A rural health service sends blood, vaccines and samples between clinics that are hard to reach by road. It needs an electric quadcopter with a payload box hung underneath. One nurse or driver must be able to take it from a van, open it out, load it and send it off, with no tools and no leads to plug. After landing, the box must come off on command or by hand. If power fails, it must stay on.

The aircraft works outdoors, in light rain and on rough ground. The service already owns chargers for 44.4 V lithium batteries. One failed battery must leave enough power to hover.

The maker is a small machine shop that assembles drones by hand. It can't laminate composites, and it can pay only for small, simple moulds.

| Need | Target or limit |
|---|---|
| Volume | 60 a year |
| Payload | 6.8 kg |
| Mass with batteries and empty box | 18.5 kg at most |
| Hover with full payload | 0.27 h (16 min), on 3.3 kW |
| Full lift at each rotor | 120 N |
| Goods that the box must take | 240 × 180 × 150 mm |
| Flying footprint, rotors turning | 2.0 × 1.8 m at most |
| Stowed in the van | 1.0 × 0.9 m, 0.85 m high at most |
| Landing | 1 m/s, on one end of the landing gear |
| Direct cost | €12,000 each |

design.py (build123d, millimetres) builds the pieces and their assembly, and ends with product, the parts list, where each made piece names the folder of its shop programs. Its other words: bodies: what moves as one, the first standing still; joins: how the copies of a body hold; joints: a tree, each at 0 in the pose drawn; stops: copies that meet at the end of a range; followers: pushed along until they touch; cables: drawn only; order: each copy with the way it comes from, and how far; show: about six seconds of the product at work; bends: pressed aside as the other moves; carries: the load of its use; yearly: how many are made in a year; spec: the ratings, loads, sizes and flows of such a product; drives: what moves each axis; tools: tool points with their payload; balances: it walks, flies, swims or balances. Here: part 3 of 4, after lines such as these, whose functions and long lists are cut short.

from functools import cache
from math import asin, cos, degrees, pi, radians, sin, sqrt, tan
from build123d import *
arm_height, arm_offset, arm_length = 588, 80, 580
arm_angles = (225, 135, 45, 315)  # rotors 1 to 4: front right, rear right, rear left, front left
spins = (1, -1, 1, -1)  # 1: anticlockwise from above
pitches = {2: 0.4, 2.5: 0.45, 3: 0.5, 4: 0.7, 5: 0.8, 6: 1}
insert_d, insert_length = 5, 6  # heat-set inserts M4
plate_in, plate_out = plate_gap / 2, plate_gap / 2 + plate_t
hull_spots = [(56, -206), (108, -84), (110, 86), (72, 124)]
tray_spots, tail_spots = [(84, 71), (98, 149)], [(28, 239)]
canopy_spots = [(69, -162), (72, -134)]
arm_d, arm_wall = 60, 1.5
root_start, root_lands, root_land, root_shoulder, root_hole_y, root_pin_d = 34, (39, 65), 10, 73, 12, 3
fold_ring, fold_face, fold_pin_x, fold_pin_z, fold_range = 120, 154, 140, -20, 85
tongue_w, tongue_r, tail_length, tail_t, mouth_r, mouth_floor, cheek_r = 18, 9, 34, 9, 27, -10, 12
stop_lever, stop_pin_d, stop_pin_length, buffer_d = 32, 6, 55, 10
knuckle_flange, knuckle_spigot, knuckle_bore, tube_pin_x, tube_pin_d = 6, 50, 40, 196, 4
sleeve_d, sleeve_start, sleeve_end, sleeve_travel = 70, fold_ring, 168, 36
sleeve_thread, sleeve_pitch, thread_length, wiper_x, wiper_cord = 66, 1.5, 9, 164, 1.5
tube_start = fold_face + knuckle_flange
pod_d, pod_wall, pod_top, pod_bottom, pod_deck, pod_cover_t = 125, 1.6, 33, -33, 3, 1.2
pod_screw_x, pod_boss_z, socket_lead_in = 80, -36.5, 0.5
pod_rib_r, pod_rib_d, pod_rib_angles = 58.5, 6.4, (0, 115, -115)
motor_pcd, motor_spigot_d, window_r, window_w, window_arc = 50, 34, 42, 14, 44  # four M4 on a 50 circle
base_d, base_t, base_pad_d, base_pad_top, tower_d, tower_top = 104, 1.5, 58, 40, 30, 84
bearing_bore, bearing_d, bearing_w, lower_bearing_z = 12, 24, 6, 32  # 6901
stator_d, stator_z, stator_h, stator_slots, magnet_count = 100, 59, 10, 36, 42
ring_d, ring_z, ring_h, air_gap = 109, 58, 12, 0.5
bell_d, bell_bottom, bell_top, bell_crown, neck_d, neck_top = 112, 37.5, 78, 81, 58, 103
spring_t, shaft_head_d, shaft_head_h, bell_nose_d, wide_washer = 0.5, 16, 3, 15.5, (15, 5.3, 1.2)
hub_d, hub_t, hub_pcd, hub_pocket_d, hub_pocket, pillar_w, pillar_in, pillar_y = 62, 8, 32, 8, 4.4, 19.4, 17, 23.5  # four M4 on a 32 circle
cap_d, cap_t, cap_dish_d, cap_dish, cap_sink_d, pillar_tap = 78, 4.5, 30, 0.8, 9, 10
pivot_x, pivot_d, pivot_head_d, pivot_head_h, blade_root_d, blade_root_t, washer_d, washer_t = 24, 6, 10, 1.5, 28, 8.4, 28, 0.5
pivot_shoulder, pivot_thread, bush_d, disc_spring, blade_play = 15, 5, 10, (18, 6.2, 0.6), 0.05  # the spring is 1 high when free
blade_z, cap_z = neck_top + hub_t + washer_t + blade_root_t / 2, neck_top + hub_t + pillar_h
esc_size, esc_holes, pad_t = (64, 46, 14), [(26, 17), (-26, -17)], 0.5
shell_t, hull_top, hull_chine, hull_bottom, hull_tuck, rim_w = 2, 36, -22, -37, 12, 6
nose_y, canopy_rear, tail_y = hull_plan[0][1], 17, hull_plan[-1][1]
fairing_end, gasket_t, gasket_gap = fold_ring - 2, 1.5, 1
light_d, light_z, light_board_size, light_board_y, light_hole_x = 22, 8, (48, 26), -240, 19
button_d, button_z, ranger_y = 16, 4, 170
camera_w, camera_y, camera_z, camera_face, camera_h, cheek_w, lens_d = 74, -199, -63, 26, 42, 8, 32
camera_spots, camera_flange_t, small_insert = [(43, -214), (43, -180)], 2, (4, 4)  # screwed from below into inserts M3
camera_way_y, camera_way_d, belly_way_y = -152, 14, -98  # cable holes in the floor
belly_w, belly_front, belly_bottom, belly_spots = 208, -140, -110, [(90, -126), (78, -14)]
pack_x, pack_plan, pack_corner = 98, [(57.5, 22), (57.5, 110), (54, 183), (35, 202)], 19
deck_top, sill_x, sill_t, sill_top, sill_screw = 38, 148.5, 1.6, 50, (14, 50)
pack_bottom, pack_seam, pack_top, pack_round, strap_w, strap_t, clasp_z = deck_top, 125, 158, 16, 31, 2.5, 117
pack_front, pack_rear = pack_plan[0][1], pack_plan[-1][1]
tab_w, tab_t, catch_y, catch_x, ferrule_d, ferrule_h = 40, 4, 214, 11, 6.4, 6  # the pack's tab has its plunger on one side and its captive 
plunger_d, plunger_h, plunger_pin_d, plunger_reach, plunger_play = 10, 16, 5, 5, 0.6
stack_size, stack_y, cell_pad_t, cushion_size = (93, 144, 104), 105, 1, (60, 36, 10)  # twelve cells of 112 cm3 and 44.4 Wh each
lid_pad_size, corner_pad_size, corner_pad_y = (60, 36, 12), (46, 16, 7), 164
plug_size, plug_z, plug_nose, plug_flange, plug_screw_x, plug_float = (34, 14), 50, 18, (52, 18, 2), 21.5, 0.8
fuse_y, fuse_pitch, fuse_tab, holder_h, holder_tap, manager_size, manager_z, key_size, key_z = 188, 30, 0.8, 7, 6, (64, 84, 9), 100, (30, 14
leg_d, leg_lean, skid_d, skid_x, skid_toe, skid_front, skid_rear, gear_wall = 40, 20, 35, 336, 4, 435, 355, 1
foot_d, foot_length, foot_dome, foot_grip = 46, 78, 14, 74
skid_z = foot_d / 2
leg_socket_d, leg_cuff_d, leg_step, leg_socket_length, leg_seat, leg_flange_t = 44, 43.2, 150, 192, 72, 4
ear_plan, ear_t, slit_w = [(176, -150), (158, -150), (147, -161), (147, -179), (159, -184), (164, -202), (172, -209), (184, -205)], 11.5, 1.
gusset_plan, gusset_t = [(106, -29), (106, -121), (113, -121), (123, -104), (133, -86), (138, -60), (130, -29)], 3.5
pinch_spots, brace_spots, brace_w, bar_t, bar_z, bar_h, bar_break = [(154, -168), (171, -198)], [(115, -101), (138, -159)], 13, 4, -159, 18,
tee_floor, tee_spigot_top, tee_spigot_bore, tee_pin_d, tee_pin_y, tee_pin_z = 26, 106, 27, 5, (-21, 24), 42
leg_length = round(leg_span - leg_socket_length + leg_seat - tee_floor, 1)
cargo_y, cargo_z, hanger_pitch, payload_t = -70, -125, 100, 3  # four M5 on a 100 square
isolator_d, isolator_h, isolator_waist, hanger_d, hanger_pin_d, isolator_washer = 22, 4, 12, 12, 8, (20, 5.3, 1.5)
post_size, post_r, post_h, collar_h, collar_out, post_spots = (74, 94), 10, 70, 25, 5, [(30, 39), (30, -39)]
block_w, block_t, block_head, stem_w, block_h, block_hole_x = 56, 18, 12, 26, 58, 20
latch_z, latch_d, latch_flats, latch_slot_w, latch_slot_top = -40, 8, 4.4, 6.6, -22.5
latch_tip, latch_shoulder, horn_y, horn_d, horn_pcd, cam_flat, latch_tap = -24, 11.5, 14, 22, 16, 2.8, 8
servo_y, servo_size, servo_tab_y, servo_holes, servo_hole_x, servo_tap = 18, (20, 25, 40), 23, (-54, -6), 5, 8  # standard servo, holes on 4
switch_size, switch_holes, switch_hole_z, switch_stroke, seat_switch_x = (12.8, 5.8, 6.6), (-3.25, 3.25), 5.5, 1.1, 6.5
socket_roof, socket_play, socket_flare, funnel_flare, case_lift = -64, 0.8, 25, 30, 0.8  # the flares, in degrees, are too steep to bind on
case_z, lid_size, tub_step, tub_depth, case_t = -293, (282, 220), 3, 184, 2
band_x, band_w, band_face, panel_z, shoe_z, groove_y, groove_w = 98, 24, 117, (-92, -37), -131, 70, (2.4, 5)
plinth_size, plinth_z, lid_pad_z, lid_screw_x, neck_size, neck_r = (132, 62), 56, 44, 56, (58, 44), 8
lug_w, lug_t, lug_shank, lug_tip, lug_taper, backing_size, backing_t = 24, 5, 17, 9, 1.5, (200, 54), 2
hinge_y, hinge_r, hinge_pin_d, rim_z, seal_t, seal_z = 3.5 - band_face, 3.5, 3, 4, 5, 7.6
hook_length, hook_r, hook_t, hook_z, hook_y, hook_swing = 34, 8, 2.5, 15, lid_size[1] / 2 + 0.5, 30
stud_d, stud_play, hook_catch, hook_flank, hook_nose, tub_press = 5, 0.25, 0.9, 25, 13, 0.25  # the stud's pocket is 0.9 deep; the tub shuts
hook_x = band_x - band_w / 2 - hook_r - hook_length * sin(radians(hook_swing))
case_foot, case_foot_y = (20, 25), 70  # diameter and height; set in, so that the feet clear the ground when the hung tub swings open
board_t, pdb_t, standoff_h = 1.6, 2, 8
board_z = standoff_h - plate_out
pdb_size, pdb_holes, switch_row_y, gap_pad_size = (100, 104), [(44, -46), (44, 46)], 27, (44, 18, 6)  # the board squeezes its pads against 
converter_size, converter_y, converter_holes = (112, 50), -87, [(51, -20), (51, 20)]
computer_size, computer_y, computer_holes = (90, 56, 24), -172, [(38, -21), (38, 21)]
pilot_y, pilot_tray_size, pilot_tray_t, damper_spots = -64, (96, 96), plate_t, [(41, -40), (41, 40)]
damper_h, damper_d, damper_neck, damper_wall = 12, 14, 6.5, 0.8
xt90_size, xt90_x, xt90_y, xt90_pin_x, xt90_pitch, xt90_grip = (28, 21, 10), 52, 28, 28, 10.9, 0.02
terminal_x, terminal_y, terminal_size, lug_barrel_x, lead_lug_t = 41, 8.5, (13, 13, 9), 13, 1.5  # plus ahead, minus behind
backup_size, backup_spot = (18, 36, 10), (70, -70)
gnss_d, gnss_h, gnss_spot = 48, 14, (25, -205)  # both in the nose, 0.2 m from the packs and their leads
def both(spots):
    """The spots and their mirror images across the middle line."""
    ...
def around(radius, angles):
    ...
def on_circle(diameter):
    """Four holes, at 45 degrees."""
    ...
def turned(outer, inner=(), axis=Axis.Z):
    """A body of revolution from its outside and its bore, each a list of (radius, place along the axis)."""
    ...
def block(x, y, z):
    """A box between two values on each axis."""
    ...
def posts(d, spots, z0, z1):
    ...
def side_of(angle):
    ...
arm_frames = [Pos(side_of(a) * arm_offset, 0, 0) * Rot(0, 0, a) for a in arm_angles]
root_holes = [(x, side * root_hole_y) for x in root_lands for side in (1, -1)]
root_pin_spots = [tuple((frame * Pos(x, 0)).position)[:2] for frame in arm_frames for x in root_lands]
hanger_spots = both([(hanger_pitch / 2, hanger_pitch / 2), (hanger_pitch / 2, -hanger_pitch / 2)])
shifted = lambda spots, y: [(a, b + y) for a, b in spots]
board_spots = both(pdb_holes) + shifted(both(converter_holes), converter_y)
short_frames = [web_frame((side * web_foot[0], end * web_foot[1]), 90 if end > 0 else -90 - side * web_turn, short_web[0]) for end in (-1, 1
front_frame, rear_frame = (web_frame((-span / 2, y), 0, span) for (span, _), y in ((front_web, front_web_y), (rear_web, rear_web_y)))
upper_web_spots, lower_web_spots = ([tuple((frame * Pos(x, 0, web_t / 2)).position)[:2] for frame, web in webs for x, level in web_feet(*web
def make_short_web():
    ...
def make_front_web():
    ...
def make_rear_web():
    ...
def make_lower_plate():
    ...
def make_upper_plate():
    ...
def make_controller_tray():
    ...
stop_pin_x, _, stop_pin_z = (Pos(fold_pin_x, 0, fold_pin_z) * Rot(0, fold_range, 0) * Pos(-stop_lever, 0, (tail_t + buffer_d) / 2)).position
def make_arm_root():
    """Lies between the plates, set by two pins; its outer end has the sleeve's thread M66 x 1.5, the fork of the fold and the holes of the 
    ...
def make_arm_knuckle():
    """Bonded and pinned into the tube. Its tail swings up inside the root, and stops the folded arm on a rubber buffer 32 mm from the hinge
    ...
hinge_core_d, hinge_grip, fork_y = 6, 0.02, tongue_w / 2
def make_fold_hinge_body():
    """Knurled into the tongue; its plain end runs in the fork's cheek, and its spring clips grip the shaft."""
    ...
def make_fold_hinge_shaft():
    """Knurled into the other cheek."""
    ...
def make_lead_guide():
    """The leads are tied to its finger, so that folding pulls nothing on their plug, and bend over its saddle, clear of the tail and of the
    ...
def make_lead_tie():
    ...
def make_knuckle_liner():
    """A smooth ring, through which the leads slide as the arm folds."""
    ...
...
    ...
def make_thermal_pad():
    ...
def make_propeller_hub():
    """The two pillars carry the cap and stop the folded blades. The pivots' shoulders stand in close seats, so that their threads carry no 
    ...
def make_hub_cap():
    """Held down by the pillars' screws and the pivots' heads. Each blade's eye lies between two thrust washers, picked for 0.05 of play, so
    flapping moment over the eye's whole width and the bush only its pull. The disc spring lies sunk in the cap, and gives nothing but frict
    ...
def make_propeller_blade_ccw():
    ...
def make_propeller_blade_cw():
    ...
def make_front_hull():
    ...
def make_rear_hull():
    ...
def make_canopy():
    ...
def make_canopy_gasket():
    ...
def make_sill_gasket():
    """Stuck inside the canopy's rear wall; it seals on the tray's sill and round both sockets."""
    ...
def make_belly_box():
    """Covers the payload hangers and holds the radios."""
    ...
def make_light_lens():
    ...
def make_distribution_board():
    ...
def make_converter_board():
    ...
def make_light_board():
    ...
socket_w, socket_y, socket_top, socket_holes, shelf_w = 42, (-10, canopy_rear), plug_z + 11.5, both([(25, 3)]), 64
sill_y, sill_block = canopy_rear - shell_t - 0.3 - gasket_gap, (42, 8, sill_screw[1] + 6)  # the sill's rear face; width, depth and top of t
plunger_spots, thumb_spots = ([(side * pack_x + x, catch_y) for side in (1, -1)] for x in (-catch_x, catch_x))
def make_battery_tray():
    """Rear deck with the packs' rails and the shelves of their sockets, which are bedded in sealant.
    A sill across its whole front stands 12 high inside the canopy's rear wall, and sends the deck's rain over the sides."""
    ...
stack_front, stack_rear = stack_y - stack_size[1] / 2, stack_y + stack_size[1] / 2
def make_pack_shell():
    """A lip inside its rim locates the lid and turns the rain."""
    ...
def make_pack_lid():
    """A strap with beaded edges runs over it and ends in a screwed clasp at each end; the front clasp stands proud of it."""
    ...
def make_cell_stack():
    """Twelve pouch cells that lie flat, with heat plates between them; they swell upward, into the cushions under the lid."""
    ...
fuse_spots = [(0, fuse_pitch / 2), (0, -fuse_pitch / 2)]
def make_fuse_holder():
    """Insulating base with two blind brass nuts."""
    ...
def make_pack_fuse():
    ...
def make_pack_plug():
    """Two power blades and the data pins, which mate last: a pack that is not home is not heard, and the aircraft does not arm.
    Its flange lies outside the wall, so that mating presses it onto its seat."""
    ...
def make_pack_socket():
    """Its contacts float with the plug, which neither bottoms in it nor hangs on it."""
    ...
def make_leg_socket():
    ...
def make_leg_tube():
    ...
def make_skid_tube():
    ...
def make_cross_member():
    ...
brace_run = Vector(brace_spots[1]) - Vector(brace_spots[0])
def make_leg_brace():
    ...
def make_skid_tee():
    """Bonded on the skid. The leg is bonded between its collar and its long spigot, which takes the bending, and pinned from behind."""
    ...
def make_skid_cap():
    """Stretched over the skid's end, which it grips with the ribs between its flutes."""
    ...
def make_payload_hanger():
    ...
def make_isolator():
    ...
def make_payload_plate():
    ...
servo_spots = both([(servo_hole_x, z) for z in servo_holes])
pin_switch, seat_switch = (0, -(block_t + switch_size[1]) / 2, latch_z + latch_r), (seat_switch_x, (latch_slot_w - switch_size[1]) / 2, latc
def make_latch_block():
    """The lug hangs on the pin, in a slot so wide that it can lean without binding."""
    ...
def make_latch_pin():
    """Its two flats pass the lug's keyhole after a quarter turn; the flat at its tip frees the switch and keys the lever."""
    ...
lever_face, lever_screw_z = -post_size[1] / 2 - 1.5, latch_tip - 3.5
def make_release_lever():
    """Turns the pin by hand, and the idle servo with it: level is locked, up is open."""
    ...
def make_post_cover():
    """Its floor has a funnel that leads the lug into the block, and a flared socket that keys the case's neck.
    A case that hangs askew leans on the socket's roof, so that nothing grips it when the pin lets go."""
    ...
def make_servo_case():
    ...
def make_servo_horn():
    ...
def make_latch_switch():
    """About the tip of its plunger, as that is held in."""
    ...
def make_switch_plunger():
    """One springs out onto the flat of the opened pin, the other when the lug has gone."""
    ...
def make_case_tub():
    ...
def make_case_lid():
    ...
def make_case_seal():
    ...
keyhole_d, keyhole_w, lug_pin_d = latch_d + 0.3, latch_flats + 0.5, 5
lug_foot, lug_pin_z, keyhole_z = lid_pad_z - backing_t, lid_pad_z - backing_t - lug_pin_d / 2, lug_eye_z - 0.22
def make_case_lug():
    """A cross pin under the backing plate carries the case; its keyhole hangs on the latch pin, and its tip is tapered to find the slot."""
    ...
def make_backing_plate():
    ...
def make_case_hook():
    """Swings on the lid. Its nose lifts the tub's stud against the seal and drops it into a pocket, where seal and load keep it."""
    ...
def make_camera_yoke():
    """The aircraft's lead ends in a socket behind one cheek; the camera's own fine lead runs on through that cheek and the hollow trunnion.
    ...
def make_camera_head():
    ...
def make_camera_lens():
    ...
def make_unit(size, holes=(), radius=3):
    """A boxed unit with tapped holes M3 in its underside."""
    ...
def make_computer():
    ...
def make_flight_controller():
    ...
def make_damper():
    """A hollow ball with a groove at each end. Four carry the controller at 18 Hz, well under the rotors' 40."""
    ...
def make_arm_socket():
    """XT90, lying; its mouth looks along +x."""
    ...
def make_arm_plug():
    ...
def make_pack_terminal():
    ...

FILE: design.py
def make_lead_lug():
    """Ring terminal, bent up into the barrel that is crimped on the lead."""
    with BuildPart() as lug:
        with BuildSketch():
            SlotCenterPoint((lug_barrel_x / 2, 0), (0, 0), 11)
            Circle(3.2, mode=Mode.SUBTRACT)
        extrude(amount=lead_lug_t)
        add(posts(8.4, [(lug_barrel_x, 0)], 0, 16))
    return lug.part


def make_terminal_boot():
    """Slid down the lead and stretched over lug and terminal."""
    wall, stretch, roof = 1.2, 0.35, terminal_size[2] + 5
    with BuildPart() as boot:
        for grow, height, barrel_d, mode in ((wall, roof + wall, 10.6, Mode.ADD), (-stretch, roof, 7.9, Mode.SUBTRACT)):
            with BuildSketch(Plane.XY.offset(2)):
                RectangleRounded(terminal_size[0] + 2 * grow, terminal_size[1] + 2 * grow, 0.5 + grow)
                SlotCenterPoint((lug_barrel_x / 2, 0), (0, 0), 11 + 2 * grow)
            extrude(amount=height - 2, mode=mode)
            add(posts(barrel_d, [(lug_barrel_x, 0)], roof, 28), mode=mode)
    return boot.part


def make_o_ring(bore, cord):
    with BuildPart() as ring:
        Torus((bore + cord) / 2, cord / 2)
    return ring.part


def make_gnss():
    with BuildPart() as puck:
        add(turned([(gnss_d / 2, 0), (gnss_d / 2, gnss_h - 4), (gnss_d / 2 - 4, gnss_h)]))
    return puck.part


def make_stop_button():
    with BuildPart() as button:
        add(turned([(6, -26), (6, -16), (button_d / 2, -16), (button_d / 2, 0), (10, 0), (10, 2), (7, 2), (7, 5)]))
    return button.part


def make_hexagon(flats, bore, height):
    with BuildPart() as nut:
        with BuildSketch():
            RegularPolygon(flats / 2, 6, major_radius=False)
            Circle(bore / 2, mode=Mode.SUBTRACT)
        extrude(amount=height)
    return nut.part


@cache
def make_screw(standard, d, length):
    """Origin under the head (countersunk: at its top), shank toward -z."""
    r, tip = d / 2, [(0.39 * d, -length), (d / 2, 0.12 * d - length)]
    head, key = {"ISO4762": ([(r, 0), (a := {2: 1.9, 3: 2.75, 4: 3.5}.get(d, 4.25), 0), (a, 0.9 * d), (0.9 * a, d)], 0.78 * d),
                 "ISO7380": ([(r, 0), (0.95 * d, 0), (0.95 * d, 0.08 * d), (0.86 * d, 0.22 * d), (0.65 * d, 0.43 * d), (0.39 * d, 0.55 * d)], 0.62 * d),
                 "ISO10642": ([(r, -0.62 * d), (1.12 * d, 0)], 0.62 * d),
                 "TAPPING": ([(r, 0), (0.95 * d, 0), (0.95 * d, 0.48 * d), (0.62 * d, 0.83 * d)], 0.6 * d)}[standard]
    with BuildPart() as screw:
        add(turned(([(0.3, -length), (r, 0.8 * d - length)] if standard == "TAPPING" else tip) + head))
        with BuildSketch(Plane.XY.offset(head[-1][1])):
            RegularPolygon(key / 2, 6, major_radius=False)
        extrude(amount=-0.35 * d, mode=Mode.SUBTRACT)
    return screw.part


def make_shoulder_screw(head_d, head_h, shoulder_d, shoulder, d, thread):
    with BuildPart() as screw:
        add(turned([(d / 2, -shoulder - thread), (d / 2, -shoulder), (shoulder_d / 2, -shoulder), (shoulder_d / 2, 0), (head_d / 2, 0), (head_d / 2, head_h)]))
        with BuildSketch(Plane.XY.offset(head_h)):
            RegularPolygon(1.5, 6, major_radius=False)
        extrude(amount=-2, mode=Mode.SUBTRACT)
    return screw.part


def make_thumb_screw():
    """Captive in its ferrule, whose spring lifts it clear of the deck when it is undone."""
    top = tab_t + ferrule_h
    with BuildPart() as screw:
        add(turned([(1.6, -insert_length), (2, 0.4 - insert_length), (2, top), (7, top), (7, top + 8), (6, top + 9)]))
    return screw.part


def make_screw_ferrule():
    with BuildPart() as ferrule:
        add(turned([(ferrule_d / 2, 0.2), (ferrule_d / 2, tab_t), (5, tab_t), (5, tab_t + ferrule_h)], [(2.1, 0.2), (2.1, tab_t + ferrule_h)]))
    return ferrule.part


def make_pack_plunger():
    r = plunger_pin_d / 2 - 0.02
    with BuildPart() as pin:
        add(turned([(r - 0.8, -plunger_reach), (r, 0.8 - plunger_reach), (r, plunger_h), (5, plunger_h), (5, plunger_h + 4), (8, plunger_h + 7), (8, plunger_h + 10), (6, plunger_h + 11)]))
    return pin.part


def make_locknut():
    with BuildPart() as nut:
        add([make_hexagon(7, 4, 3.2), make_ring(6.2, 4, 5)])
    return nut.part


def make_spring_pin(d, length):
    """Drawn as fitted; free, it is 0.2 to 0.6 larger than its hole."""
    with BuildPart() as pin:
        add(make_ring(d, 0.6 * d, length))
        add(block((0, d), (-0.1, 0.1), (0, length)), mode=Mode.SUBTRACT)
    return pin.part


def make_case_foot():
    """Glued under the tub's ribs, it shortens and cushions the fall of a released case."""
    d, h = case_foot
    with BuildPart() as foot:
        add(turned([(d / 2, 0), (d / 2, h - 2), (d / 2 - 2, h)]))
    return foot.part


def make_grommet():
    r = camera_way_d / 2
    with BuildPart() as grommet:
        add(turned([(r + 1.5, -1.5), (r + 2, 0), (r, 0), (r, shell_t), (r + 2, shell_t), (r + 1.5, shell_t + 1.5)], [(r - 1, -1.5), (r - 2, 0), (r - 2, shell_t), (r - 1, shell_t + 1.5)]))
    return grommet.part


def make_clinch_nut():
    with BuildPart() as nut:
        add(turned([(2.7, -0.9), (2.7, 0), (3.95, 0), (3.95, 2)], [(2, -0.9), (2, 2)]))
    return nut.part


def make_insert(outside=insert_d, length=insert_length):
    with BuildPart() as insert:
        add(turned([(outside / 2, -length), (outside / 2, 0)], [(outside / 2 - 0.5, -length), (outside / 2 - 0.5, 0)]))
    return insert.part


# ---------------------------------------------------------------- places
sides, down, ahead, aft = (1, -1), Rot(180, 0, 0), Rot(90, 0, 0), Rot(-90, 0, 0)  # where a piece's z looks
fuselage = Pos(0, 0, arm_height)
arms = [fuselage * frame for frame in arm_frames]
motors = [arm * Pos(arm_length, 0, 0) for arm in arms]
rotors = [motor * Rot(0, 0, 90) for motor in motors]
pivots = [[rotor * Rot(0, 0, turn) * Pos(pivot_x, 0, blade_z) for turn in (0, 180)] for rotor in rotors]
packs = [fuselage * Pos(side * pack_x, 0, 0) for side in sides]
legs = [Pos(side * skid_x, 0, skid_z) * Rot(0, -side * leg_lean, 0) for side in sides]
skids = [Pos(side * skid_x, 0, skid_z) * Rot(0, 0, side * skid_toe) * aft for side in sides]
way = lambda place, v=(0, 0, 1): (place * Pos(*v)).position - place.position
tees = [Plane(leg.position, x_dir=way(skid).cross(way(leg)), z_dir=way(leg)).location for leg, skid in zip(legs, skids)]
post = fuselage * Pos(0, cargo_y, cargo_z)
release = post * Rot(0, 0, 180)  # the servo lies ahead, the lever behind
latch = release * Pos(0, 0, latch_z) * aft
switches = [release * Pos(*tip) for tip in (pin_switch, seat_switch)]
case = fuselage * Pos(0, cargo_y, case_z)
hooks = [case * Pos(side * hook_x, hook_y, hook_z) for side in sides]
camera = fuselage * Pos(0, camera_y, camera_z)
floor_z, pod_floor, tray_z = hull_bottom + shell_t, pod_bottom - pod_cover_t, plate_out + damper_h
stack_z, bar_y = pack_bottom + shell_t + cell_pad_t, -ear_t / 2
hanger_z, stack_top = payload_t + isolator_h, stack_z + stack_size[2]
fuses = [pack * Pos(0, fuse_y, pack_bottom + shell_t) * Rot(0, 0, 90) for pack in packs]
cushion_places = [Pos(0, stack_front, 84) * ahead, *[Pos(side * stack_size[0] / 2, 74, 92) * Rot(0, side * 90, 90) for side in sides]]
lid_places = [Pos(0, stack_y + y, stack_top) for y in (-26, 26)]
in_packs = lambda places: [pack * place for pack in packs for place in places]
corner_places = [Pos(side * stack_size[0] / 2, corner_pad_y, 97) * Rot(0, side * 90, 0) for side in sides]
folds = [arm * Pos(fold_pin_x, 0, fold_pin_z) * aft for arm in arms]
terminals = [fuselage * Pos(side * terminal_x, y, board_z + pdb_t) * Rot(0, 0, 90 - 90 * side) for side in sides for y in (-terminal_y, terminal_y)]
plugs = [fuselage * Pos(side_of(a) * xt90_x, xt90_y * (1 if a < 180 else -1), board_z + pdb_t) * Rot(0, 0, 90 - 90 * side_of(a)) for a in arm_angles]


def at(frames, spots, z, turn=Location()):
    """A place at each spot of each frame, at height z."""
    return [frame * Pos(x, y, z) * turn for frame in (frames if isinstance(frames, list) else [frames]) for x, y in spots]


def upright(spots, y, turn):
    """Places on a plane across the fuselage, from (x, z)."""
    return [fuselage * Pos(x, y, z) * turn for x, z in both(spots)]


def fit(piece, places):
    return [place * piece for place in places]


centre = [(0, 0)]

if __name__ == "__main__":
    m3x6, m4x8, m4x10, m5x12, tapping = (make_screw(*s) for s in [("ISO7380", 3, 6), ("ISO7380", 4, 8), ("ISO7380", 4, 10), ("ISO7380", 5, 12), ("TAPPING", 2.9, 9.5)])
    cap_m4x10, cap_m4x14, cap_m4x18, cap_m4x22 = (make_screw("ISO4762", 4, length) for length in (10, 14, 18, 22))
    locknut, insert = make_locknut(), make_insert()
    bearing_places = [motor * Pos(0, 0, z) for motor in motors for z in (lower_bearing_z, upper_bearing_z)]
    all_pivots = [place for pair in pivots for place in pair]
    assembly = Compound(children=[
        fuselage * Pos(0, 0, -plate_out) * make_lower_plate(),  # Lower plate-1
        fuselage * Pos(0, 0, plate_in) * make_upper_plate(),  # Upper plate-1
        *fit(make_short_web(), [fuselage * frame for frame in short_frames]),  # Short web
        fuselage * front_frame * make_front_web(),  # Front web-1
        fuselage * rear_frame * make_rear_web(),  # Rear web-1
        *fit(m4x10, at(fuselage, lower_web_spots, -plate_out, down)),  # Lower frame screw
        *fit(m4x10, at(fuselage, upper_web_spots, plate_out)),  # Upper frame screw
        *fit(make_clinch_nut(), at(fuselage, both(canopy_spots + tray_spots), plate_in, down)),  # Clinch nut
        fuselage * make_front_hull(),  # Front hull-1
        fuselage * make_rear_hull(),  # Rear hull-1
        *fit(tapping, at(fuselage, both(hull_spots), -plate_in)),  # Hull screw
        fuselage * make_canopy(),  # Canopy-1
        fuselage * Pos(0, 0, hull_top) * make_canopy_gasket(),  # Canopy gasket-1

        fuselage * Pos(0, sill_y + gasket_gap, 0) * ahead * make_sill_gasket(),  # Sill gasket-1
        *fit(m4x10, at(fuselage, both(canopy_spots), plate_out + 4) + upright([sill_screw], canopy_rear, aft)),  # Canopy screw
        *fit(insert, upright([sill_screw], sill_y, aft) + at(fuselage, thumb_spots, deck_top)),  # Tray insert
        fuselage * make_belly_box(),  # Belly box-1
        *fit(tapping, at(fuselage, both(belly_spots), hull_bottom - 2.5, down)),  # Belly screw

        *fit(make_arm_root(), arms),  # Arm root
        *fit(m4x10, at(arms, root_holes, plate_out)),  # Root screw
        *fit(make_spring_pin(root_pin_d, 6), at(fuselage, root_pin_spots, -plate_out)),  # Root pin
        *fit(make_arm_knuckle(), arms),  # Arm knuckle
        *fit(make_fold_hinge_body(), folds),  # Fold hinge body
        *fit(make_fold_hinge_shaft(), folds),  # Fold hinge shaft
        *fit(make_spring_pin(stop_pin_d, stop_pin_length), at(arms, [(stop_pin_x, -stop_pin_length / 2)], stop_pin_z, aft)),  # Stop pin
        *fit(make_ring(buffer_d, stop_pin_d - 0.1, tongue_w), at(arms, [(stop_pin_x, -fork_y)], stop_pin_z, aft)),  # Fold buffer
        *fit(make_lead_guide(), arms),  # Lead guide
        *fit(make_lead_tie(), arms),  # Lead tie
        *fit(make_knuckle_liner(), at(arms, [(fold_face, 0)], 0, Rot(0, 90, 0))),  # Knuckle liner
        *fit(make_lock_sleeve(), arms),  # Lock sleeve
        *fit(make_o_ring(arm_d, wiper_cord), at(arms, [(wiper_x, 0)], 0, Rot(0, 90, 0))),  # Sleeve O-ring
        *fit(make_arm_tube(), at(arms, [(tube_start, 0)], 0, Rot(0, 90, 0))),  # Arm tube
        *fit(make_spring_pin(tube_pin_d, 5), at(arms, [(tube_pin_x, 0)], 0.2 - arm_d / 2)),  # Tube pin
        *fit(make_motor_pod(), motors),  # Motor pod
        *fit(m4x10, at(motors, [(-pod_screw_x, 0)], pod_boss_z, down)),  # Pod locating screw
        *fit(make_pod_cover(), at(motors, centre, pod_floor)),  # Pod cover
        *fit(m3x6, at(motors, around(pod_rib_r, pod_rib_angles), pod_floor, down)),  # Pod cover screw
        *fit(make_thermal_pad(), at(motors, centre, pod_bottom)),  # Thermal pad
        *fit(make_esc(), at(motors, centre, pod_bottom + pad_t)),  # Speed controller
        *fit(m3x6, at(motors, esc_holes, pod_floor, down)),  # Controller screw
        *fit(make_motor_base(), motors),  # Motor base
        *fit(cap_m4x10, at(motors, on_circle(motor_pcd), pod_top - pod_deck, down)),  # Motor screw
        *fit(make_ring(bearing_d, 15.8, bearing_w), bearing_places),  # Bearing outer ring
        *fit(make_ring(15.8, bearing_bore, bearing_w), bearing_places),  # Bearing inner ring
        *fit(make_bearing_spacer(), at(rotors, centre, lower_bearing_z + bearing_w)),  # Bearing spacer
        *fit(make_stator(), at(motors, centre, stator_z)),  # Stator core
        *fit(make_winding(), at(motors, centre, stator_z)),  # Stator winding
        *fit(make_motor_bell(), rotors),  # Motor bell
        *fit(make_magnet_ring(), at(rotors, centre, ring_z)),  # Magnet ring
        *fit(make_motor_shaft(), rotors),  # Motor shaft
        *fit(make_ring(bell_nose_d, bearing_bore + 0.2, spring_t), at(rotors, centre, tower_top)),  # Preload wave washer
        *fit(make_ring(*wide_washer), at(rotors, centre, lower_bearing_z - wide_washer[2])),  # Shaft retainer
        *fit(m5x12, at(rotors, centre, lower_bearing_z - wide_washer[2], down)),  # Retainer screw
        *fit(make_propeller_hub(), at(rotors, centre, neck_top)),  # Propeller hub
        *fit(cap_m4x10, at(rotors, on_circle(hub_pcd), neck_top + hub_t - hub_pocket)),  # Hub screw
        *fit(make_propeller_blade_ccw(), pivots[0] + pivots[2]),  # Propeller blade CCW
        *fit(make_propeller_blade_cw(), pivots[1] + pivots[3]),  # Propeller blade CW
        *fit(make_ring(bush_d, pivot_d + 0.05, blade_root_t), at(all_pivots, centre, -blade_root_t / 2)),  # Blade bush
        *fit(make_ring(washer_d, pivot_d + 0.2, washer_t), at(all_pivots, centre, -blade_root_t / 2 - washer_t) + at(all_pivots, centre, blade_root_t / 2)),  # Pivot washer
        *fit(make_ring(*disc_spring), at(all_pivots, centre, blade_root_t / 2 + washer_t)),  # Pivot disc spring
        *fit(make_hub_cap(), at(rotors, centre, cap_z)),  # Hub cap
        *fit(make_screw("ISO10642", 4, 12), at(rotors, [(0, pillar_y), (0, -pillar_y)], cap_z + cap_t)),  # Cap screw
        *fit(make_shoulder_screw(pivot_head_d, pivot_head_h, pivot_d - 0.02, pivot_shoulder, 5, pivot_thread), at(all_pivots, centre, cap_z + cap_t - pivot_head_h - blade_z)),  # Pivot screw

        *fit(make_leg_socket(), [fuselage, fuselage * Rot(0, 0, 180)]),  # Leg socket
        *fit(cap_m4x14, at(arms, root_holes, -plate_out - leg_flange_t, down)),  # Leg screw
        *fit(make_leg_tube(), at(tees, centre, tee_floor)),  # Leg tube
        fuselage * Pos(0, bar_y, 0) * ahead * make_cross_member(),  # Cross member-1
        *fit(make_leg_brace(), [Plane(p.position, x_dir=(side * brace_run.X, 0, brace_run.Y), z_dir=(0, -1, 0)).location for side, p in zip(sides, upright([tuple(Vector(brace_spots[0]) + brace_run / 2)[:2]], -gusset_t / 2, ahead))]),  # Leg brace
        *fit(cap_m4x22, upright(pinch_spots[:1], bar_y - bar_t, ahead)),  # Cross member bolt
        *fit(cap_m4x18, upright(pinch_spots[1:], bar_y, ahead)),  # Leg pinch bolt
        *fit(cap_m4x14, upright(brace_spots[:1], bar_y, ahead) + upright(brace_spots[1:], bar_y - bar_t, ahead)),  # Brace bolt
        *fit(locknut, upright(pinch_spots, ear_t / 2, aft) + upright(brace_spots[:1], gusset_t / 2, aft) + upright(brace_spots[1:], -gusset_t / 2, aft)),  # Gear locknut
        *fit(make_skid_tee(), tees),  # Skid tee
        *fit(make_spring_pin(tee_pin_d, tee_pin_y[1] - tee_pin_y[0]), at(tees, [(0, tee_pin_y[0])], tee_pin_z, aft)),  # Tee pin
        *fit(make_skid_tube(), at(skids, centre, -skid_front)),  # Skid tube
        *fit(make_skid_cap(), at(skids, centre, foot_grip - foot_length - skid_front, down) + at(skids, centre, skid_rear + foot_length - foot_grip)),  # Skid cap

        fuselage * make_battery_tray(),  # Battery tray-1
        *fit(m4x10, at(fuselage, both(tray_spots), plate_out + 4)),  # Tray screw
        *fit(tapping, at(fuselage, both(tail_spots), deck_top)),  # Tail screw
        *fit(make_pack_socket(), packs),  # Pack socket
        *fit(tapping, at(packs, socket_holes, deck_top + 2.5)),  # Socket screw
        *fit(make_pack_shell(), packs),  # Pack shell
        *fit(make_pack_lid(), packs),  # Pack lid
        *fit(make_unit((*stack_size[:2], cell_pad_t)), at(packs, [(0, stack_y)], stack_z - cell_pad_t)),  # Cell pad
        *fit(make_cell_stack(), at(packs, [(0, stack_y)], stack_z)),  # Battery cell stack
        *fit(make_unit(cushion_size), in_packs(cushion_places)),  # Cell cushion
        *fit(make_unit(lid_pad_size), in_packs(lid_places)),  # Lid cushion
        *fit(make_unit(corner_pad_size), in_packs(corner_places)),  # Corner cushion
        *fit(make_unit(manager_size), at(packs, [(0, stack_rear)], manager_z, aft)),  # Battery management board
        *fit(make_unit(key_size), at(packs, [(0, pack_rear)], key_z, aft)),  # Pack key
        *fit(make_fuse_holder(), fuses),  # Fuse holder
        *fit(make_pack_fuse(), at(fuses, centre, holder_h)),  # Pack fuse
        *fit(make_screw("ISO7380", 5, 6), at(fuses, fuse_spots, holder_h + fuse_tab)),  # Fuse screw
        *fit(make_pack_plug(), packs),  # Pack plug
        *fit(tapping, at(packs, both([(plug_screw_x, pack_front - plug_flange[2])]), plug_z, ahead)),  # Plug screw
        *fit(insert, at(packs, [(0, pack_front)], clasp_z, ahead) + at(packs, [(0, pack_rear)], clasp_z, aft)),  # Pack insert
        *fit(m4x8, at(packs, [(0, pack_front - strap_t)], clasp_z, ahead) + at(packs, [(0, pack_rear + strap_t)], clasp_z, aft)),  # Clasp screw
        *fit(make_ring(plunger_d, plunger_pin_d, plunger_h), at(fuselage, plunger_spots, pack_bottom)),  # Plunger body
        *fit(make_pack_plunger(), at(fuselage, plunger_spots, pack_bottom)),  # Pack plunger
        *fit(make_screw_ferrule(), at(fuselage, thumb_spots, pack_bottom)),  # Screw ferrule
        *fit(make_thumb_screw(), at(fuselage, thumb_spots, pack_bottom)),  # Pack thumb screw

        *fit(make_ring(4.2, 3, standoff_h), at(fuselage, board_spots, -plate_out)),  # Board standoff
        fuselage * Pos(0, 0, board_z) * make_distribution_board(),  # Distribution board-1
        *fit(make_arm_socket(), plugs),  # Arm socket
        *fit(make_arm_plug(), plugs),  # Arm plug
        *fit(make_unit(gap_pad_size), at(fuselage, [(0, switch_row_y), (0, -switch_row_y)], -plate_in)),  # Board gap pad
        *fit(make_pack_terminal(), terminals),  # Pack terminal
        *fit(make_lead_lug(), at(terminals, centre, terminal_size[2])),  # Lead lug
        *fit(make_screw("ISO7380", 6, 8), at(terminals, centre, terminal_size[2] + lead_lug_t)),  # Terminal screw
        *fit(make_terminal_boot(), terminals),  # Terminal boot
        fuselage * Pos(0, converter_y, board_z) * make_converter_board(),  # Converter board-1
        fuselage * Pos(*backup_spot, -plate_in) * make_unit(backup_size),  # Backup converter-1
        *fit(m3x6, at(fuselage, board_spots[:4], board_z + pdb_t) + at(fuselage, board_spots[4:], board_z + board_t)),  # Board screw
        fuselage * Pos(0, computer_y, -plate_in) * make_computer(),  # Companion computer-1
        *fit(make_screw("ISO7380", 3, 8), at(fuselage, shifted(both(computer_holes), computer_y), -plate_out, down)),  # Computer screw
        *fit(make_damper(), at(fuselage, shifted(both(damper_spots), pilot_y), plate_out)),  # Damper
        fuselage * Pos(0, pilot_y, tray_z) * make_controller_tray(),  # Controller tray-1
        fuselage * Pos(0, pilot_y, tray_z + pilot_tray_t) * make_flight_controller(),  # Flight controller-1
        *fit(make_gnss(), at(fuselage, both([gnss_spot]), plate_out)),  # Satellite receiver
        fuselage * Pos(80, cargo_y, belly_bottom + shell_t) * make_unit((30, 58, 14)),  # Telemetry radio-1
        fuselage * Pos(-80, cargo_y, belly_bottom + shell_t) * make_unit((26, 46, 12)),  # Control receiver-1
        fuselage * Pos(0, ranger_y, floor_z) * make_unit((48, 22, 18), both([(20, 0)])),  # Rangefinder-1
        *fit(m3x6, at(fuselage, both([(20, ranger_y)]), hull_bottom, down)),  # Rangefinder screw
        fuselage * Pos(0, tail_y, button_z) * aft * make_stop_button(),  # Stop button-1
        fuselage * Pos(0, tail_y - shell_t, button_z) * ahead * make_hexagon(19, button_d, 3),  # Button nut-1
        fuselage * Pos(0, nose_y, light_z) * aft * make_light_lens(),  # Light lens-1
        fuselage * Pos(0, light_board_y + board_t, light_z) * ahead * make_light_board(),  # Light board-1
        *fit(tapping, upright([(light_hole_x, light_z)], light_board_y + board_t, aft)),  # Light screw
        camera * make_camera_yoke(),  # Camera yoke-1
        camera * make_camera_head(),  # Camera head-1
        camera * Pos(0, 5 - camera_face, 2) * ahead * make_camera_lens(),  # Camera lens-1
        *fit(make_insert(*small_insert), at(fuselage, both(camera_spots), hull_bottom, down)),  # Camera insert
        *fit(m3x6, at(fuselage, both(camera_spots), hull_bottom - camera_flange_t, down)),  # Camera screw
        fuselage * Pos(0, camera_way_y, hull_bottom) * make_grommet(),  # Camera grommet-1

        *fit(make_payload_hanger(), at(post, hanger_spots, hanger_z)),  # Payload hanger
        *fit(m5x12, at(fuselage, shifted(hanger_spots, cargo_y), -plate_in) + at(post, hanger_spots, -isolator_h - isolator_washer[2], down)),  # Hanger screw
        *fit(make_isolator(), at(post, hanger_spots, payload_t) + at(post, hanger_spots, 0, down)),  # Payload isolator
        *fit(make_ring(*isolator_washer), at(post, hanger_spots, -isolator_h - isolator_washer[2])),  # Isolator washer
        post * make_payload_plate(),  # Payload plate-1
        release * make_latch_block(),  # Latch block-1
        *fit(m5x12, at(post, both([(block_hole_x, 0)]), payload_t)),  # Block screw
        latch * make_latch_pin(),  # Latch pin-1
        release * make_servo_case(),  # Latch servo-1
        latch * make_servo_horn(),  # Servo horn-1
        *fit(make_screw("ISO7380", 2.5, 6), at(latch, both([(horn_pcd / 2, 0)]), latch_shoulder, down)),  # Horn screw
        *fit(make_ring(6, 3.2, servo_tab_y - block_t / 2), [release * Pos(x, block_t / 2, z) * aft for x, z in servo_spots]),  # Servo spacer
        *fit(make_screw("ISO4762", 3, 22), [release * Pos(x, servo_tab_y + 2.5, z) * aft for x, z in servo_spots]),  # Servo screw
        *fit(make_latch_switch(), switches),  # Latch switch
        *fit(make_switch_plunger(), switches),  # Switch plunger
        *fit(make_screw("ISO4762", 2, 10), at(switches, [(x, -switch_size[1] / 2) for x in switch_holes], switch_hole_z, ahead)),  # Switch screw
        latch * make_release_lever(),  # Release lever-1
        latch * Pos(0, 0, lever_screw_z) * down * make_screw("ISO7380", 3, 10),  # Lever screw-1
        post * make_post_cover(),  # Post cover-1
        *fit(tapping, at(post, both(post_spots), payload_t)),  # Post screw

        case * make_case_lid(),  # Case lid-1
        case * make_case_tub(),  # Case tub-1
        *fit(make_case_foot(), at(case, both([(band_x, case_foot_y), (band_x, -case_foot_y)]), -tub_depth - 4, down)),  # Case foot
        case * Pos(0, 0, seal_z - seal_t) * make_case_seal(),  # Case seal-1
        case * Pos(0, lug_t / 2, 0) * ahead * make_case_lug(),  # Case lug-1
        case * Pos(0, -12, lug_pin_z) * aft * make_spring_pin(lug_pin_d, 24),  # Lug pin-1
        case * Pos(0, 0, lug_foot) * make_backing_plate(),  # Backing plate-1
        *fit(make_screw("ISO7380", 4, 16), at(case, both([(lid_screw_x, 0)]), plinth_z - 3)),  # Backing screw
        *fit(locknut, at(case, both([(lid_screw_x, 0)]), lug_foot, down)),  # Backing locknut
        *fit(make_spring_pin(hinge_pin_d, band_w), at(case, [(x - band_w / 2, hinge_y) for x in (band_x, -band_x)], 0, Rot(0, 90, 0))),  # Case hinge pin
        *fit(make_case_hook(), [hooks[0] * Pos(0, hook_t, 0) * ahead, hooks[1] * Rot(0, 0, 180) * ahead]),  # Case hook
        *fit(insert, at(hooks, centre, 0, aft) + at(hooks, [(0, -stud_play)], -hook_length, aft)),  # Case insert
        *fit(make_ring(9, 5.2, spring_t), at(hooks, [(0, hook_t)], 0, aft)),  # Hook wave washer
        *fit(make_shoulder_screw(9, 2, stud_d, 3, 4, 5), at(hooks, [(0, 3)], 0, aft) + at(hooks, [(0, 3 - stud_play)], -hook_length, aft)),  # Hook screw
    ])


# ---------------------------------------------------------------- product
shell_paint, metal_paint, dark, rubber = "#3b3c3a paint", "#3f403e paint", "#1f2020 paint", "#333432 rubber"
numbers = lambda vector: [round(v, 4) for v in vector]
point = lambda place, *v: numbers((place * Pos(*(v or (0, 0, 0)))).position)
along = lambda place, *v: numbers(way(place, v))
copies = lambda name, *which: [f"{name}-{n}" for n in which]
first = lambda name, count: copies(name, *range(1, count + 1))
share = lambda name, k, count: copies(name, *range((k - 1) * count + 1, k * count + 1))  # the copies that belong to arm or pack k
blades = lambda k: share("Propeller blade CCW" if spins[k - 1] > 0 else "Propeller blade CW", (k + 1) // 2, 2)
washers = lambda k: share("Pivot washer", k, 2) + share("Pivot washer", k + 4, 2)
cushions = lambda k: share("Cell cushion", k, 3) + share("Lid cushion", k, 2) + share("Corner cushion", k, 2)
four = range(1, 5)


def made(name, material, finish, **more):
    return {name: {"folder": name.lower().replace(" ", "_"), "material": material, "finish": finish, **more}}


def bought(names, what, finish="blackened steel", **more):
    return {name: {"bought": what, "finish": finish, **more} for name in names.split("; ")}


def locked(names, screw, finish="blackened steel"):
    return bought(names, screw + " with thread lock", finish)


def spring_pin(name, d, length):
    return bought(name, f"slotted spring pin ISO 8752 {d} x {length}", "stainless steel", material="stainless spring steel 301")


def thread(d, start, end, male=False, pitch=None):
    return {"male": male, "d": d, "pitch": pitch or pitches[d], "from": list(start), "to": list(end)}


def tapped(d, spots, z0, z1):
    return [thread(d, (x, y, z0), (x, y, z1)) for x, y in spots]


al6061, al7075, a356, nylon, carbon = "aluminium 6061-T6", "aluminium 7075-T6", "aluminium A356", "PA12", "carbon fibre composite"
stator_unit = "frameless brushless outrunner stator 100 x 10, 36 slots, wound for 110 rpm/V, 44.4 V 2.4 kW and 70 A peak, sensorless"
servo_unit = "low-profile servo 12 V 1.6 N m, metal gears, potentiometer, with 25T disc horn"
switch_unit = "sealed subminiature microswitch 30 V 0.1 A"
blade_unit = "carbon-epoxy blade of a folding propeller 30.5 x 12, {}, sold as a weighed and balanced pair"
carbon_tube = lambda d, wall, length: f"roll-wrapped carbon tube {d} x {d - 2 * wall:g}, ground, matt lacquered, {length:g} long"
hinge_unit = "press-in torque hinge 12 x 37, constant 9 N m both ways, knurled body and shaft"
plunger_unit = "indexing plunger for bonding, body 10, pin 5, stroke 5.5, sprung out with 6 to 15 N"
captive_unit = "captive knurled panel screw M4, spring-ejected, with press-in ferrule"
camera_unit = "tilting camera 12 V 3 W with geared servo motor and potentiometer, wired through its trunnion"
pieces = {
    **made("Lower plate", al7075, dark), **made("Upper plate", al7075, dark), **made("Controller tray", al7075, dark),
    **made("Short web", al6061, dark), **made("Front web", al6061, dark), **made("Rear web", al6061, dark),
    **made("Front hull", nylon, shell_paint), **made("Rear hull", nylon, shell_paint), **made("Canopy", nylon, "#454644 paint"), **made("Belly box", nylon, dark),
    **made("Canopy gasket", "foam", "black foam"), **made("Sill gasket", "foam", "black foam"), **made("Light lens", "acrylic", "white plastic"),
    **made("Arm root", al7075, dark, threads=[thread(sleeve_thread, (fold_ring + 1, 0, 0), (fold_ring + thread_length, 0, 0), True, sleeve_pitch)]),
    **made("Lock sleeve", al6061, metal_paint, threads=[thread(sleeve_thread, (sleeve_start, 0, 0), (sleeve_relief[0], 0, 0), False, sleeve_pitch)]),
    **made("Arm knuckle", al7075, dark), **made("Lead guide", nylon, "white plastic"), **made("Knuckle liner", nylon, "white plastic"),
    **made("Motor pod", a356, shell_paint), **made("Pod cover", "aluminium 5052-H32", dark),
    **made("Motor base", al6061, "black paint"), **made("Motor bell", al6061, metal_paint), **made("Motor shaft", "stainless steel 303", "stainless steel"),
    **made("Bearing spacer", al6061, "aluminium"), **made("Propeller hub", al7075, dark), **made("Hub cap", al7075, metal_paint),
    **made("Leg socket", a356, shell_paint), **made("Cross member", al6061, dark),
    **made("Leg brace", al6061, dark), **made("Skid tee", nylon, shell_paint), **made("Skid cap", "rubber EPDM", rubber),
    **made("Battery tray", nylon, shell_paint), **made("Pack shell", nylon, shell_paint), **made("Pack lid", nylon, shell_paint),
    **made("Distribution board", "FR4", "green"), **made("Converter board", "FR4", "green"), **made("Light board", "FR4", "white"),
    **made("Payload hanger", al6061, dark), **made("Payload plate", al7075, dark), **made("Latch block", al7075, dark), **made("Latch pin", "stainless steel 420", "stainless steel"),
    **made("Release lever", nylon, dark), **made("Post cover", nylon, "#2b2c2a paint"),
    **made("Case lid", nylon, "#383936 paint"), **made("Case tub", nylon, "#383936 paint"), **made("Case seal", "foam", "black foam"),
    **made("Case lug", "stainless steel 420", "stainless steel"), **made("Backing plate", al7075, dark), **made("Case hook", "stainless steel 304", "stainless steel"),

    **bought("Arm tube", carbon_tube(arm_d, arm_wall, arm_tube_length) + ", high-modulus (200 GPa along it), with two holes", metal_paint, material=carbon, grams=161),
    **bought("Leg tube", carbon_tube(leg_d, gear_wall, leg_length) + ", with a cross hole", metal_paint, material=carbon, grams=81),
    **bought("Skid tube", carbon_tube(skid_d, gear_wall, skid_front + skid_rear), metal_paint, material=carbon, grams=131),
    **bought("Propeller blade CCW", blade_unit.format("anticlockwise"), "#545555 plastic", material=carbon, grams=70),
    **bought("Propeller blade CW", blade_unit.format("clockwise"), "#545555 plastic", material=carbon, grams=70),
    **locked("Lower frame screw; Upper frame screw; Root screw", "ISO7380 M4x10"), **locked("Clasp screw", "ISO7380 M4x8", "stainless steel"), **locked("Computer screw", "ISO7380 M3x8"),
    **locked("Canopy screw; Tray screw; Pod locating screw", "ISO7380 M4x10"), **locked("Retainer screw; Hanger screw; Block screw", "ISO7380 M5x12"), **locked("Horn screw", "ISO7380 M2.5x6"),
    **locked("Pod cover screw; Controller screw; Board screw; Rangefinder screw; Camera screw", "ISO7380 M3x6"),
    **locked("Motor screw; Hub screw", "ISO4762 M4x10"), **locked("Leg screw", "ISO4762 M4x14"), **locked("Cap screw", "ISO10642 M4x12"), **locked("Servo screw", "ISO4762 M3x22"),
    **locked("Switch screw", "ISO4762 M2x10"), **locked("Lever screw", "ISO7380 M3x10", "stainless steel"), **locked("Terminal screw", "ISO7380 M6x8", "stainless steel"),
    **bought("Hull screw; Belly screw; Tail screw; Socket screw; Plug screw; Light screw; Post screw", "TAPPING 2.9x9.5"), **bought("Backing screw", "ISO7380 M4x16"),
    **bought("Brace bolt", "ISO4762 M4x14"), **bought("Leg pinch bolt", "ISO4762 M4x18"), **bought("Cross member bolt", "ISO4762 M4x22"),
    **bought("Gear locknut; Backing locknut", "ISO10511 M4"), **bought("Camera insert", "INSERT M3x4", "brass"), **bought("Sleeve O-ring", "ORING 60x1.5", "black rubber", material="rubber EPDM"),
    **bought("Tray insert; Pack insert; Case insert", "INSERT M4x6", "brass"), **bought("Clinch nut", "CLINCH M4", "zinc steel"), **bought("Board standoff", "STANDOFF M3x8", "zinc steel"),
    **bought("Fold hinge body", hinge_unit, "zinc steel", grams=20), **bought("Fold hinge shaft", hinge_unit, "zinc steel", grams=8), **spring_pin("Stop pin", stop_pin_d, stop_pin_length),
    **bought("Fold buffer", "rubber sleeve 6 x 10 x 18, 90 Shore A", "black rubber", material="rubber NBR"), **bought("Lead tie", "cable tie 3.6 x 100", "black plastic", material="PA6", flexible=True),
    **spring_pin("Root pin", 3, 6), **spring_pin("Tube pin", 4, 5), **spring_pin("Tee pin", 5, 45), **spring_pin("Lug pin", 5, 24), **spring_pin("Case hinge pin", 3, 24),
    **bought("Bearing outer ring; Bearing inner ring", "BEARING 6901", "steel"),
    **bought("Shaft retainer", "wide washer ISO 7093 M5", "stainless steel", material="stainless steel 304"),
    **bought("Isolator washer", "mudguard washer 5.3 x 20 x 1.5", "stainless steel", material="stainless steel 304"),
    **bought("Preload wave washer", "wave spring washer 12 x 15.5, 30 N", "steel", material="spring steel", flexible=True),
    **bought("Hook wave washer", "wave spring washer 5.2 x 9, 25 N", "stainless steel", material="stainless spring steel 301", flexible=True),
    **bought("Pivot washer", "acetal thrust washer 6 x 28 x 0.5", "black plastic", material="acetal (POM)"),
    **bought("Blade bush", "self-lubricating bush 6 x 10 x 8.4, as the blades' maker bonds it in", "brass", material="phosphor bronze"),
    **bought("Pivot disc spring", "disc spring DIN 2093 18 x 6.2 x 0.4, 137 N as fitted", "stainless steel", material="stainless spring steel 301", flexible=True),
    **bought("Pivot screw", "low-head shoulder screw 6 x 15, M5, class 12.9, zinc flake, thread lock", material="alloy steel 42CrMo4",
             threads=[thread(5, (0, 0, -pivot_shoulder), (0, 0, -pivot_shoulder - pivot_thread), True)]),
    **bought("Hook screw", "shoulder screw 5 x 3, M4, thread lock", material="stainless steel 304", threads=[thread(4, (0, 0, -3), (0, 0, -8), True)]),
    **bought("Pack thumb screw", captive_unit, material="stainless steel 303", grams=6, threads=[thread(4, (0, 0, 0), (0, 0, -insert_length), True)]),
    **bought("Screw ferrule", captive_unit, material="stainless steel 303", grams=3),
    **bought("Plunger body", plunger_unit, "stainless steel", material="stainless steel 303", grams=7), **bought("Pack plunger", plunger_unit, material="stainless steel 303", grams=6),
    **bought("Servo spacer", "aluminium spacer 3.2 x 6 x 14", "aluminium", material=al6061),
    **bought("Damper", "hollow silicone damper ball 14 x 12 for 3 mm plates, 0.4 N/mm", "blue rubber", material="silicone"),
    **bought("Camera grommet", "rubber grommet 10 x 14 for a 2 mm wall", "black rubber", material="rubber EPDM"),
    **bought("Payload isolator", "half of a two-piece rubber isolator 8 x 22, 75 Shore A", "black rubber", material="rubber"),
    **bought("Case foot", "self-adhesive rubber foot 20 x 25, 40 Shore A", "black rubber", material="rubber"),
    **bought("Cell pad", "double-sided foam tape 1 mm", "black foam", material="foam"), **bought("Thermal pad", "thermal pad 0.5 mm, 3 W/mK", "grey rubber", material="silicone"),
    **bought("Cell cushion", "self-adhesive foam pad 60 x 36 x 10", "black foam", material="foam"), **bought("Lid cushion", "self-adhesive foam pad 60 x 36 x 12", "black foam", material="foam"),

    **bought("Corner cushion", "self-adhesive foam pad 46 x 16 x 7", "black foam", material="foam"),
    **bought("Board gap pad", "self-adhesive thermal gap pad 6 mm, Shore 00-30, 3 W/mK", "grey rubber", material="silicone"),
    **bought("Stator core", stator_unit, "steel", grams=205), **bought("Stator winding", stator_unit, "copper", grams=115),
    **bought("Magnet ring", "frameless brushless outrunner rotor 109 x 12, 42 magnets", "steel", grams=100),
    **bought("Speed controller", "potted sensorless speed controller (ESC) 60 V 80 A, opto input, limits set to 70 A in the phases and 55 A from the rail", "black plastic", grams=75, threads=tapped(3, esc_holes, 0, 6)),
    **bought("Arm socket", "XT90PW board socket 90 A", "yellow plastic", grams=9), **bought("Arm plug", "XT90 plug 90 A", "yellow plastic", grams=7),
    **bought("Pack terminal", "press-fit power terminal M6, 25 pins, 250 A", "zinc steel", material="brass C360", threads=tapped(6, centre, terminal_size[2], 1)),
    **bought("Lead lug", "angled cable lug M6 for 16 mm2", "zinc steel", material="copper"), **bought("Terminal boot", "insulating boot for an angled lug M6", "black rubber", material="silicone"),
    **bought("Battery cell stack", "lithium polymer battery, 12 cells, 44.4 V 12 Ah 15 C, strapped between end plates, with heat plates and thermistor", "aluminium", grams=2800),
    **bought("Fuse holder", "insulated holder for a MIDI fuse, M5", "black plastic", grams=9, threads=tapped(5, fuse_spots, holder_h, holder_h - holder_tap)),
    **bought("Pack fuse", "bolt-down fuse MIDI 58 V 150 A", "green plastic", grams=4), **locked("Fuse screw", "ISO7380 M5x6", "stainless steel"),
    **bought("Battery management board", "battery management and protection board 12S, 150 A, 300 A for 10 s, with soft start, paralleling check and CAN", "green plastic", grams=70),
    **bought("Pack key", "membrane power button with LED charge gauge", "black plastic", grams=1),
    **bought("Pack plug", "sealed blade plug 160 A with data pins", "black plastic", grams=20), **bought("Pack socket", "sealed floating blade socket 160 A with data pins", "black plastic", grams=26),
    **bought("Companion computer", "companion computer 12 V 10 W in a finned case", "aluminium", grams=150, threads=tapped(3, both(computer_holes), 0, 6)),
    **bought("Flight controller", "flight controller 5 V 3 W, three IMUs and barometers, two ORed power inputs", "#d9731a plastic", grams=75),
    **bought("Backup converter", "potted step-down converter, 60 V in, 5 V 3 A out, latching plugs", "black plastic", grams=14),
    **bought("Satellite receiver", "RTK GNSS receiver with antenna and compass 5 V", "black plastic", grams=35),
    **bought("Telemetry radio", "telemetry radio 5 V 1 W with built-in antenna", "blue plastic", grams=25), **bought("Control receiver", "control receiver 5 V with built-in antenna", "black plastic", grams=14),
    **bought("Rangefinder", "laser rangefinder 5 V, 40 m", "black plastic", grams=18, threads=tapped(3, both([(20, 0)]), 0, 6)),
    **bought("Stop button", "latching stop button M16, 60 V 1 A", "red plastic", grams=14, threads=[thread(button_d, (0, 0, 0), (0, 0, -16), True, 1)]),
    **bought("Button nut", "panel nut M16 x 1", "brass", material="brass C360", threads=[thread(button_d, (0, 0, 0), (0, 0, 3), False, 1)]),
    **bought("Camera yoke", camera_unit, "#2b2c2a paint", grams=70),
    **bought("Camera head", camera_unit, "#333432 paint", grams=110), **bought("Camera lens", "camera window, coated glass 27", "#050607 plastic", material="glass", grams=4),
    **bought("Latch servo", servo_unit, "black plastic", grams=46), **bought("Servo horn", servo_unit, "aluminium", grams=4, threads=tapped(2.5, both([(horn_pcd / 2, 0)]), horn_y, servo_y - 0.5)),
    **bought("Latch switch", switch_unit, "black plastic", grams=0.8), **bought("Switch plunger", switch_unit, "white plastic", material="acetal (POM)"),
}

bodies = {"frame": ["Lower plate-1"], "latch": ["Latch pin-1", "Servo horn-1", *first("Horn screw", 2), "Release lever-1", "Lever screw-1"], "camera": ["Camera head-1", "Camera lens-1"],
          "pin plunger": ["Switch plunger-1"], "seat plunger": ["Switch plunger-2"],
          "case": ["Case lid-1", "Case seal-1", "Case lug-1", "Lug pin-1", "Backing plate-1", *[c for name in ("Backing screw", "Backing locknut", "Case hinge pin", "Case insert", "Hook wave washer", "Hook screw") for c in first(name, 2)]],
          "tub": ["Case tub-1", *first("Case foot", 4), *copies("Case insert", 3, 4), *copies("Hook screw", 3, 4)], "hook 1": ["Case hook-1"], "hook 2": ["Case hook-2"]}
joints = [{"name": "camera tilt", "type": "hinge", "on": "frame", "moves": "camera", "at": point(camera), "axis": [1, 0, 0], "range": [0, 90]},
          {"name": "cargo latch", "type": "hinge", "on": "frame", "moves": "latch", "at": point(latch), "axis": along(release, 0, 1, 0), "range": [0, 90]},
          {"name": "latch switch", "type": "slide", "on": "frame", "moves": "pin plunger", "at": point(switches[0]), "axis": [0, 0, -1], "range": [0, switch_stroke]},
          {"name": "seat switch", "type": "slide", "on": "frame", "moves": "seat plunger", "at": point(switches[1]), "axis": [0, 0, -1], "range": [-case_lift, switch_stroke]},
          {"name": "case release", "type": "slide", "on": "frame", "moves": "case", "at": point(latch), "axis": [0, 0, -1], "range": [-case_lift, 105 - case_foot[1]], "after": {"cargo latch": 90},
           "comes_out": True, "holds_by": ["Latch pin-1", "Case lug-1"]},
          {"name": "case hinge", "type": "hinge", "on": "case", "moves": "tub", "at": point(case, 0, hinge_y, 0), "axis": [-1, 0, 0], "range": [-tub_press, 94],
           "after": {"case hook 1": hook_swing, "case hook 2": hook_swing}, "holds_by": ["Case hook-1", "Hook screw-3"]}]
stops = [{"joint": "case release", "at": -case_lift, "between": ["Case lid-1", "Post cover-1"]}, {"joint": "case hinge", "at": 94, "between": ["Case tub-1", "Case lid-1"]}]
drives = [{"joint": "camera tilt", "by": ["Camera yoke-1", "Camera head-1"], "rated": 0.1, "peak": 0.2, "speed": 60},
          {"joint": "cargo latch", "by": ["Latch servo-1", "Servo horn-1"], "rated": 1, "peak": 1.6, "speed": 300}]
joins = [*[[c, "Upper plate-1", "press"] for c in first("Clinch nut", 8)], *[[c, "Lower plate-1", "press"] for c in first("Board standoff", 8)],
         *[[c, "Distribution board-1", "press"] for c in first("Pack terminal", 4)], *[[c, "Lower plate-1", "glue"] for c in first("Board gap pad", 2)],
         *[[c, plate, "snap"] for c in first("Damper", 4) for plate in ("Upper plate-1", "Controller tray-1")], *[[c, "Front hull-1", "press"] for c in first("Camera insert", 4)],
         *[[c, "Battery tray-1", "press"] for c in first("Tray insert", 4)], *[[f"Case insert-{n}", "Case lid-1" if n < 3 else "Case tub-1", "press"] for n in four],
         ["Canopy gasket-1", "Canopy-1", "glue"], ["Sill gasket-1", "Canopy-1", "glue"], *[[f"Terminal boot-{n}", f"Lead lug-{n}", "press"] for n in four],
         ["Light lens-1", "Front hull-1", "glue"], ["Camera lens-1", "Camera head-1", "glue"], ["Case seal-1", "Case lid-1", "glue"], *[[c, "Case tub-1", "glue"] for c in first("Case foot", 4)],
         ["Lug pin-1", "Case lug-1", "press"], ["Case lug-1", "Case lid-1", "glue"],  # the lug is bedded in sealant, as are the backing screws
         # These six sit on adhesive foam tape, which is not drawn
         ["Flight controller-1", "Controller tray-1", "glue"], ["Satellite receiver-1", "Upper plate-1", "glue"], ["Satellite receiver-2", "Upper plate-1", "glue"],
         ["Telemetry radio-1", "Belly box-1", "glue"], ["Control receiver-1", "Belly box-1", "glue"], ["Backup converter-1", "Lower plate-1", "glue"]]

for k, side in zip((1, 2), sides):
    joints += [{"name": f"case hook {k}", "type": "hinge", "on": "case", "moves": f"hook {k}", "at": point(hooks[k - 1]), "axis": [0, -side, 0], "range": [0, hook_swing],
                "after": {"case hinge": -tub_press}, "holds_by": [f"Hook wave washer-{k}", f"Case hook-{k}"]},
               {"name": f"pack plunger {k}", "type": "slide", "on": "frame", "moves": f"plunger {k}", "at": point(packs[k - 1], -catch_x, catch_y, pack_bottom), "axis": [0, 0, 1],
                "range": [0, plunger_reach + 0.5]}]
    bodies[f"plunger {k}"] = [f"Pack plunger-{k}"]
    stops += [{"joint": f"case hook {k}", "at": 0, "between": [f"Case hook-{k}", f"Hook screw-{k + 2}"]}, {"joint": f"case hook {k}", "at": hook_swing, "between": [f"Case hook-{k}", "Case tub-1"]}]
    joins += [[f"Case hinge pin-{k}", "Case lid-1", "press"], [f"Leg tube-{k}", f"Leg socket-{k}", "clamp"], [f"Leg tube-{k}", f"Skid tee-{k}", "glue"], [f"Skid tube-{k}", f"Skid tee-{k}", "glue"],
              [f"Tee pin-{k}", f"Skid tee-{k}", "press"], *[[c, f"Battery cell stack-{k}", "glue"] for c in cushions(k)],
              [f"Plunger body-{k}", f"Pack shell-{k}", "glue"], [f"Screw ferrule-{k}", f"Pack shell-{k}", "press"],
              *[[c, f"Skid tube-{k}", "press"] for c in copies("Skid cap", k, k + 2)], *[[c, f"Pack shell-{k}", "press"] for c in copies("Pack insert", k, k + 2)],
              [f"Cell pad-{k}", f"Pack shell-{k}", "glue"], [f"Battery cell stack-{k}", f"Cell pad-{k}", "glue"],
              [f"Battery management board-{k}", f"Battery cell stack-{k}", "glue"], [f"Fuse holder-{k}", f"Pack shell-{k}", "glue"], [f"Pack key-{k}", f"Pack shell-{k}", "glue"]]

sleeve_turns, blade_swing = 360 * sleeve_travel / sleeve_pitch, 91
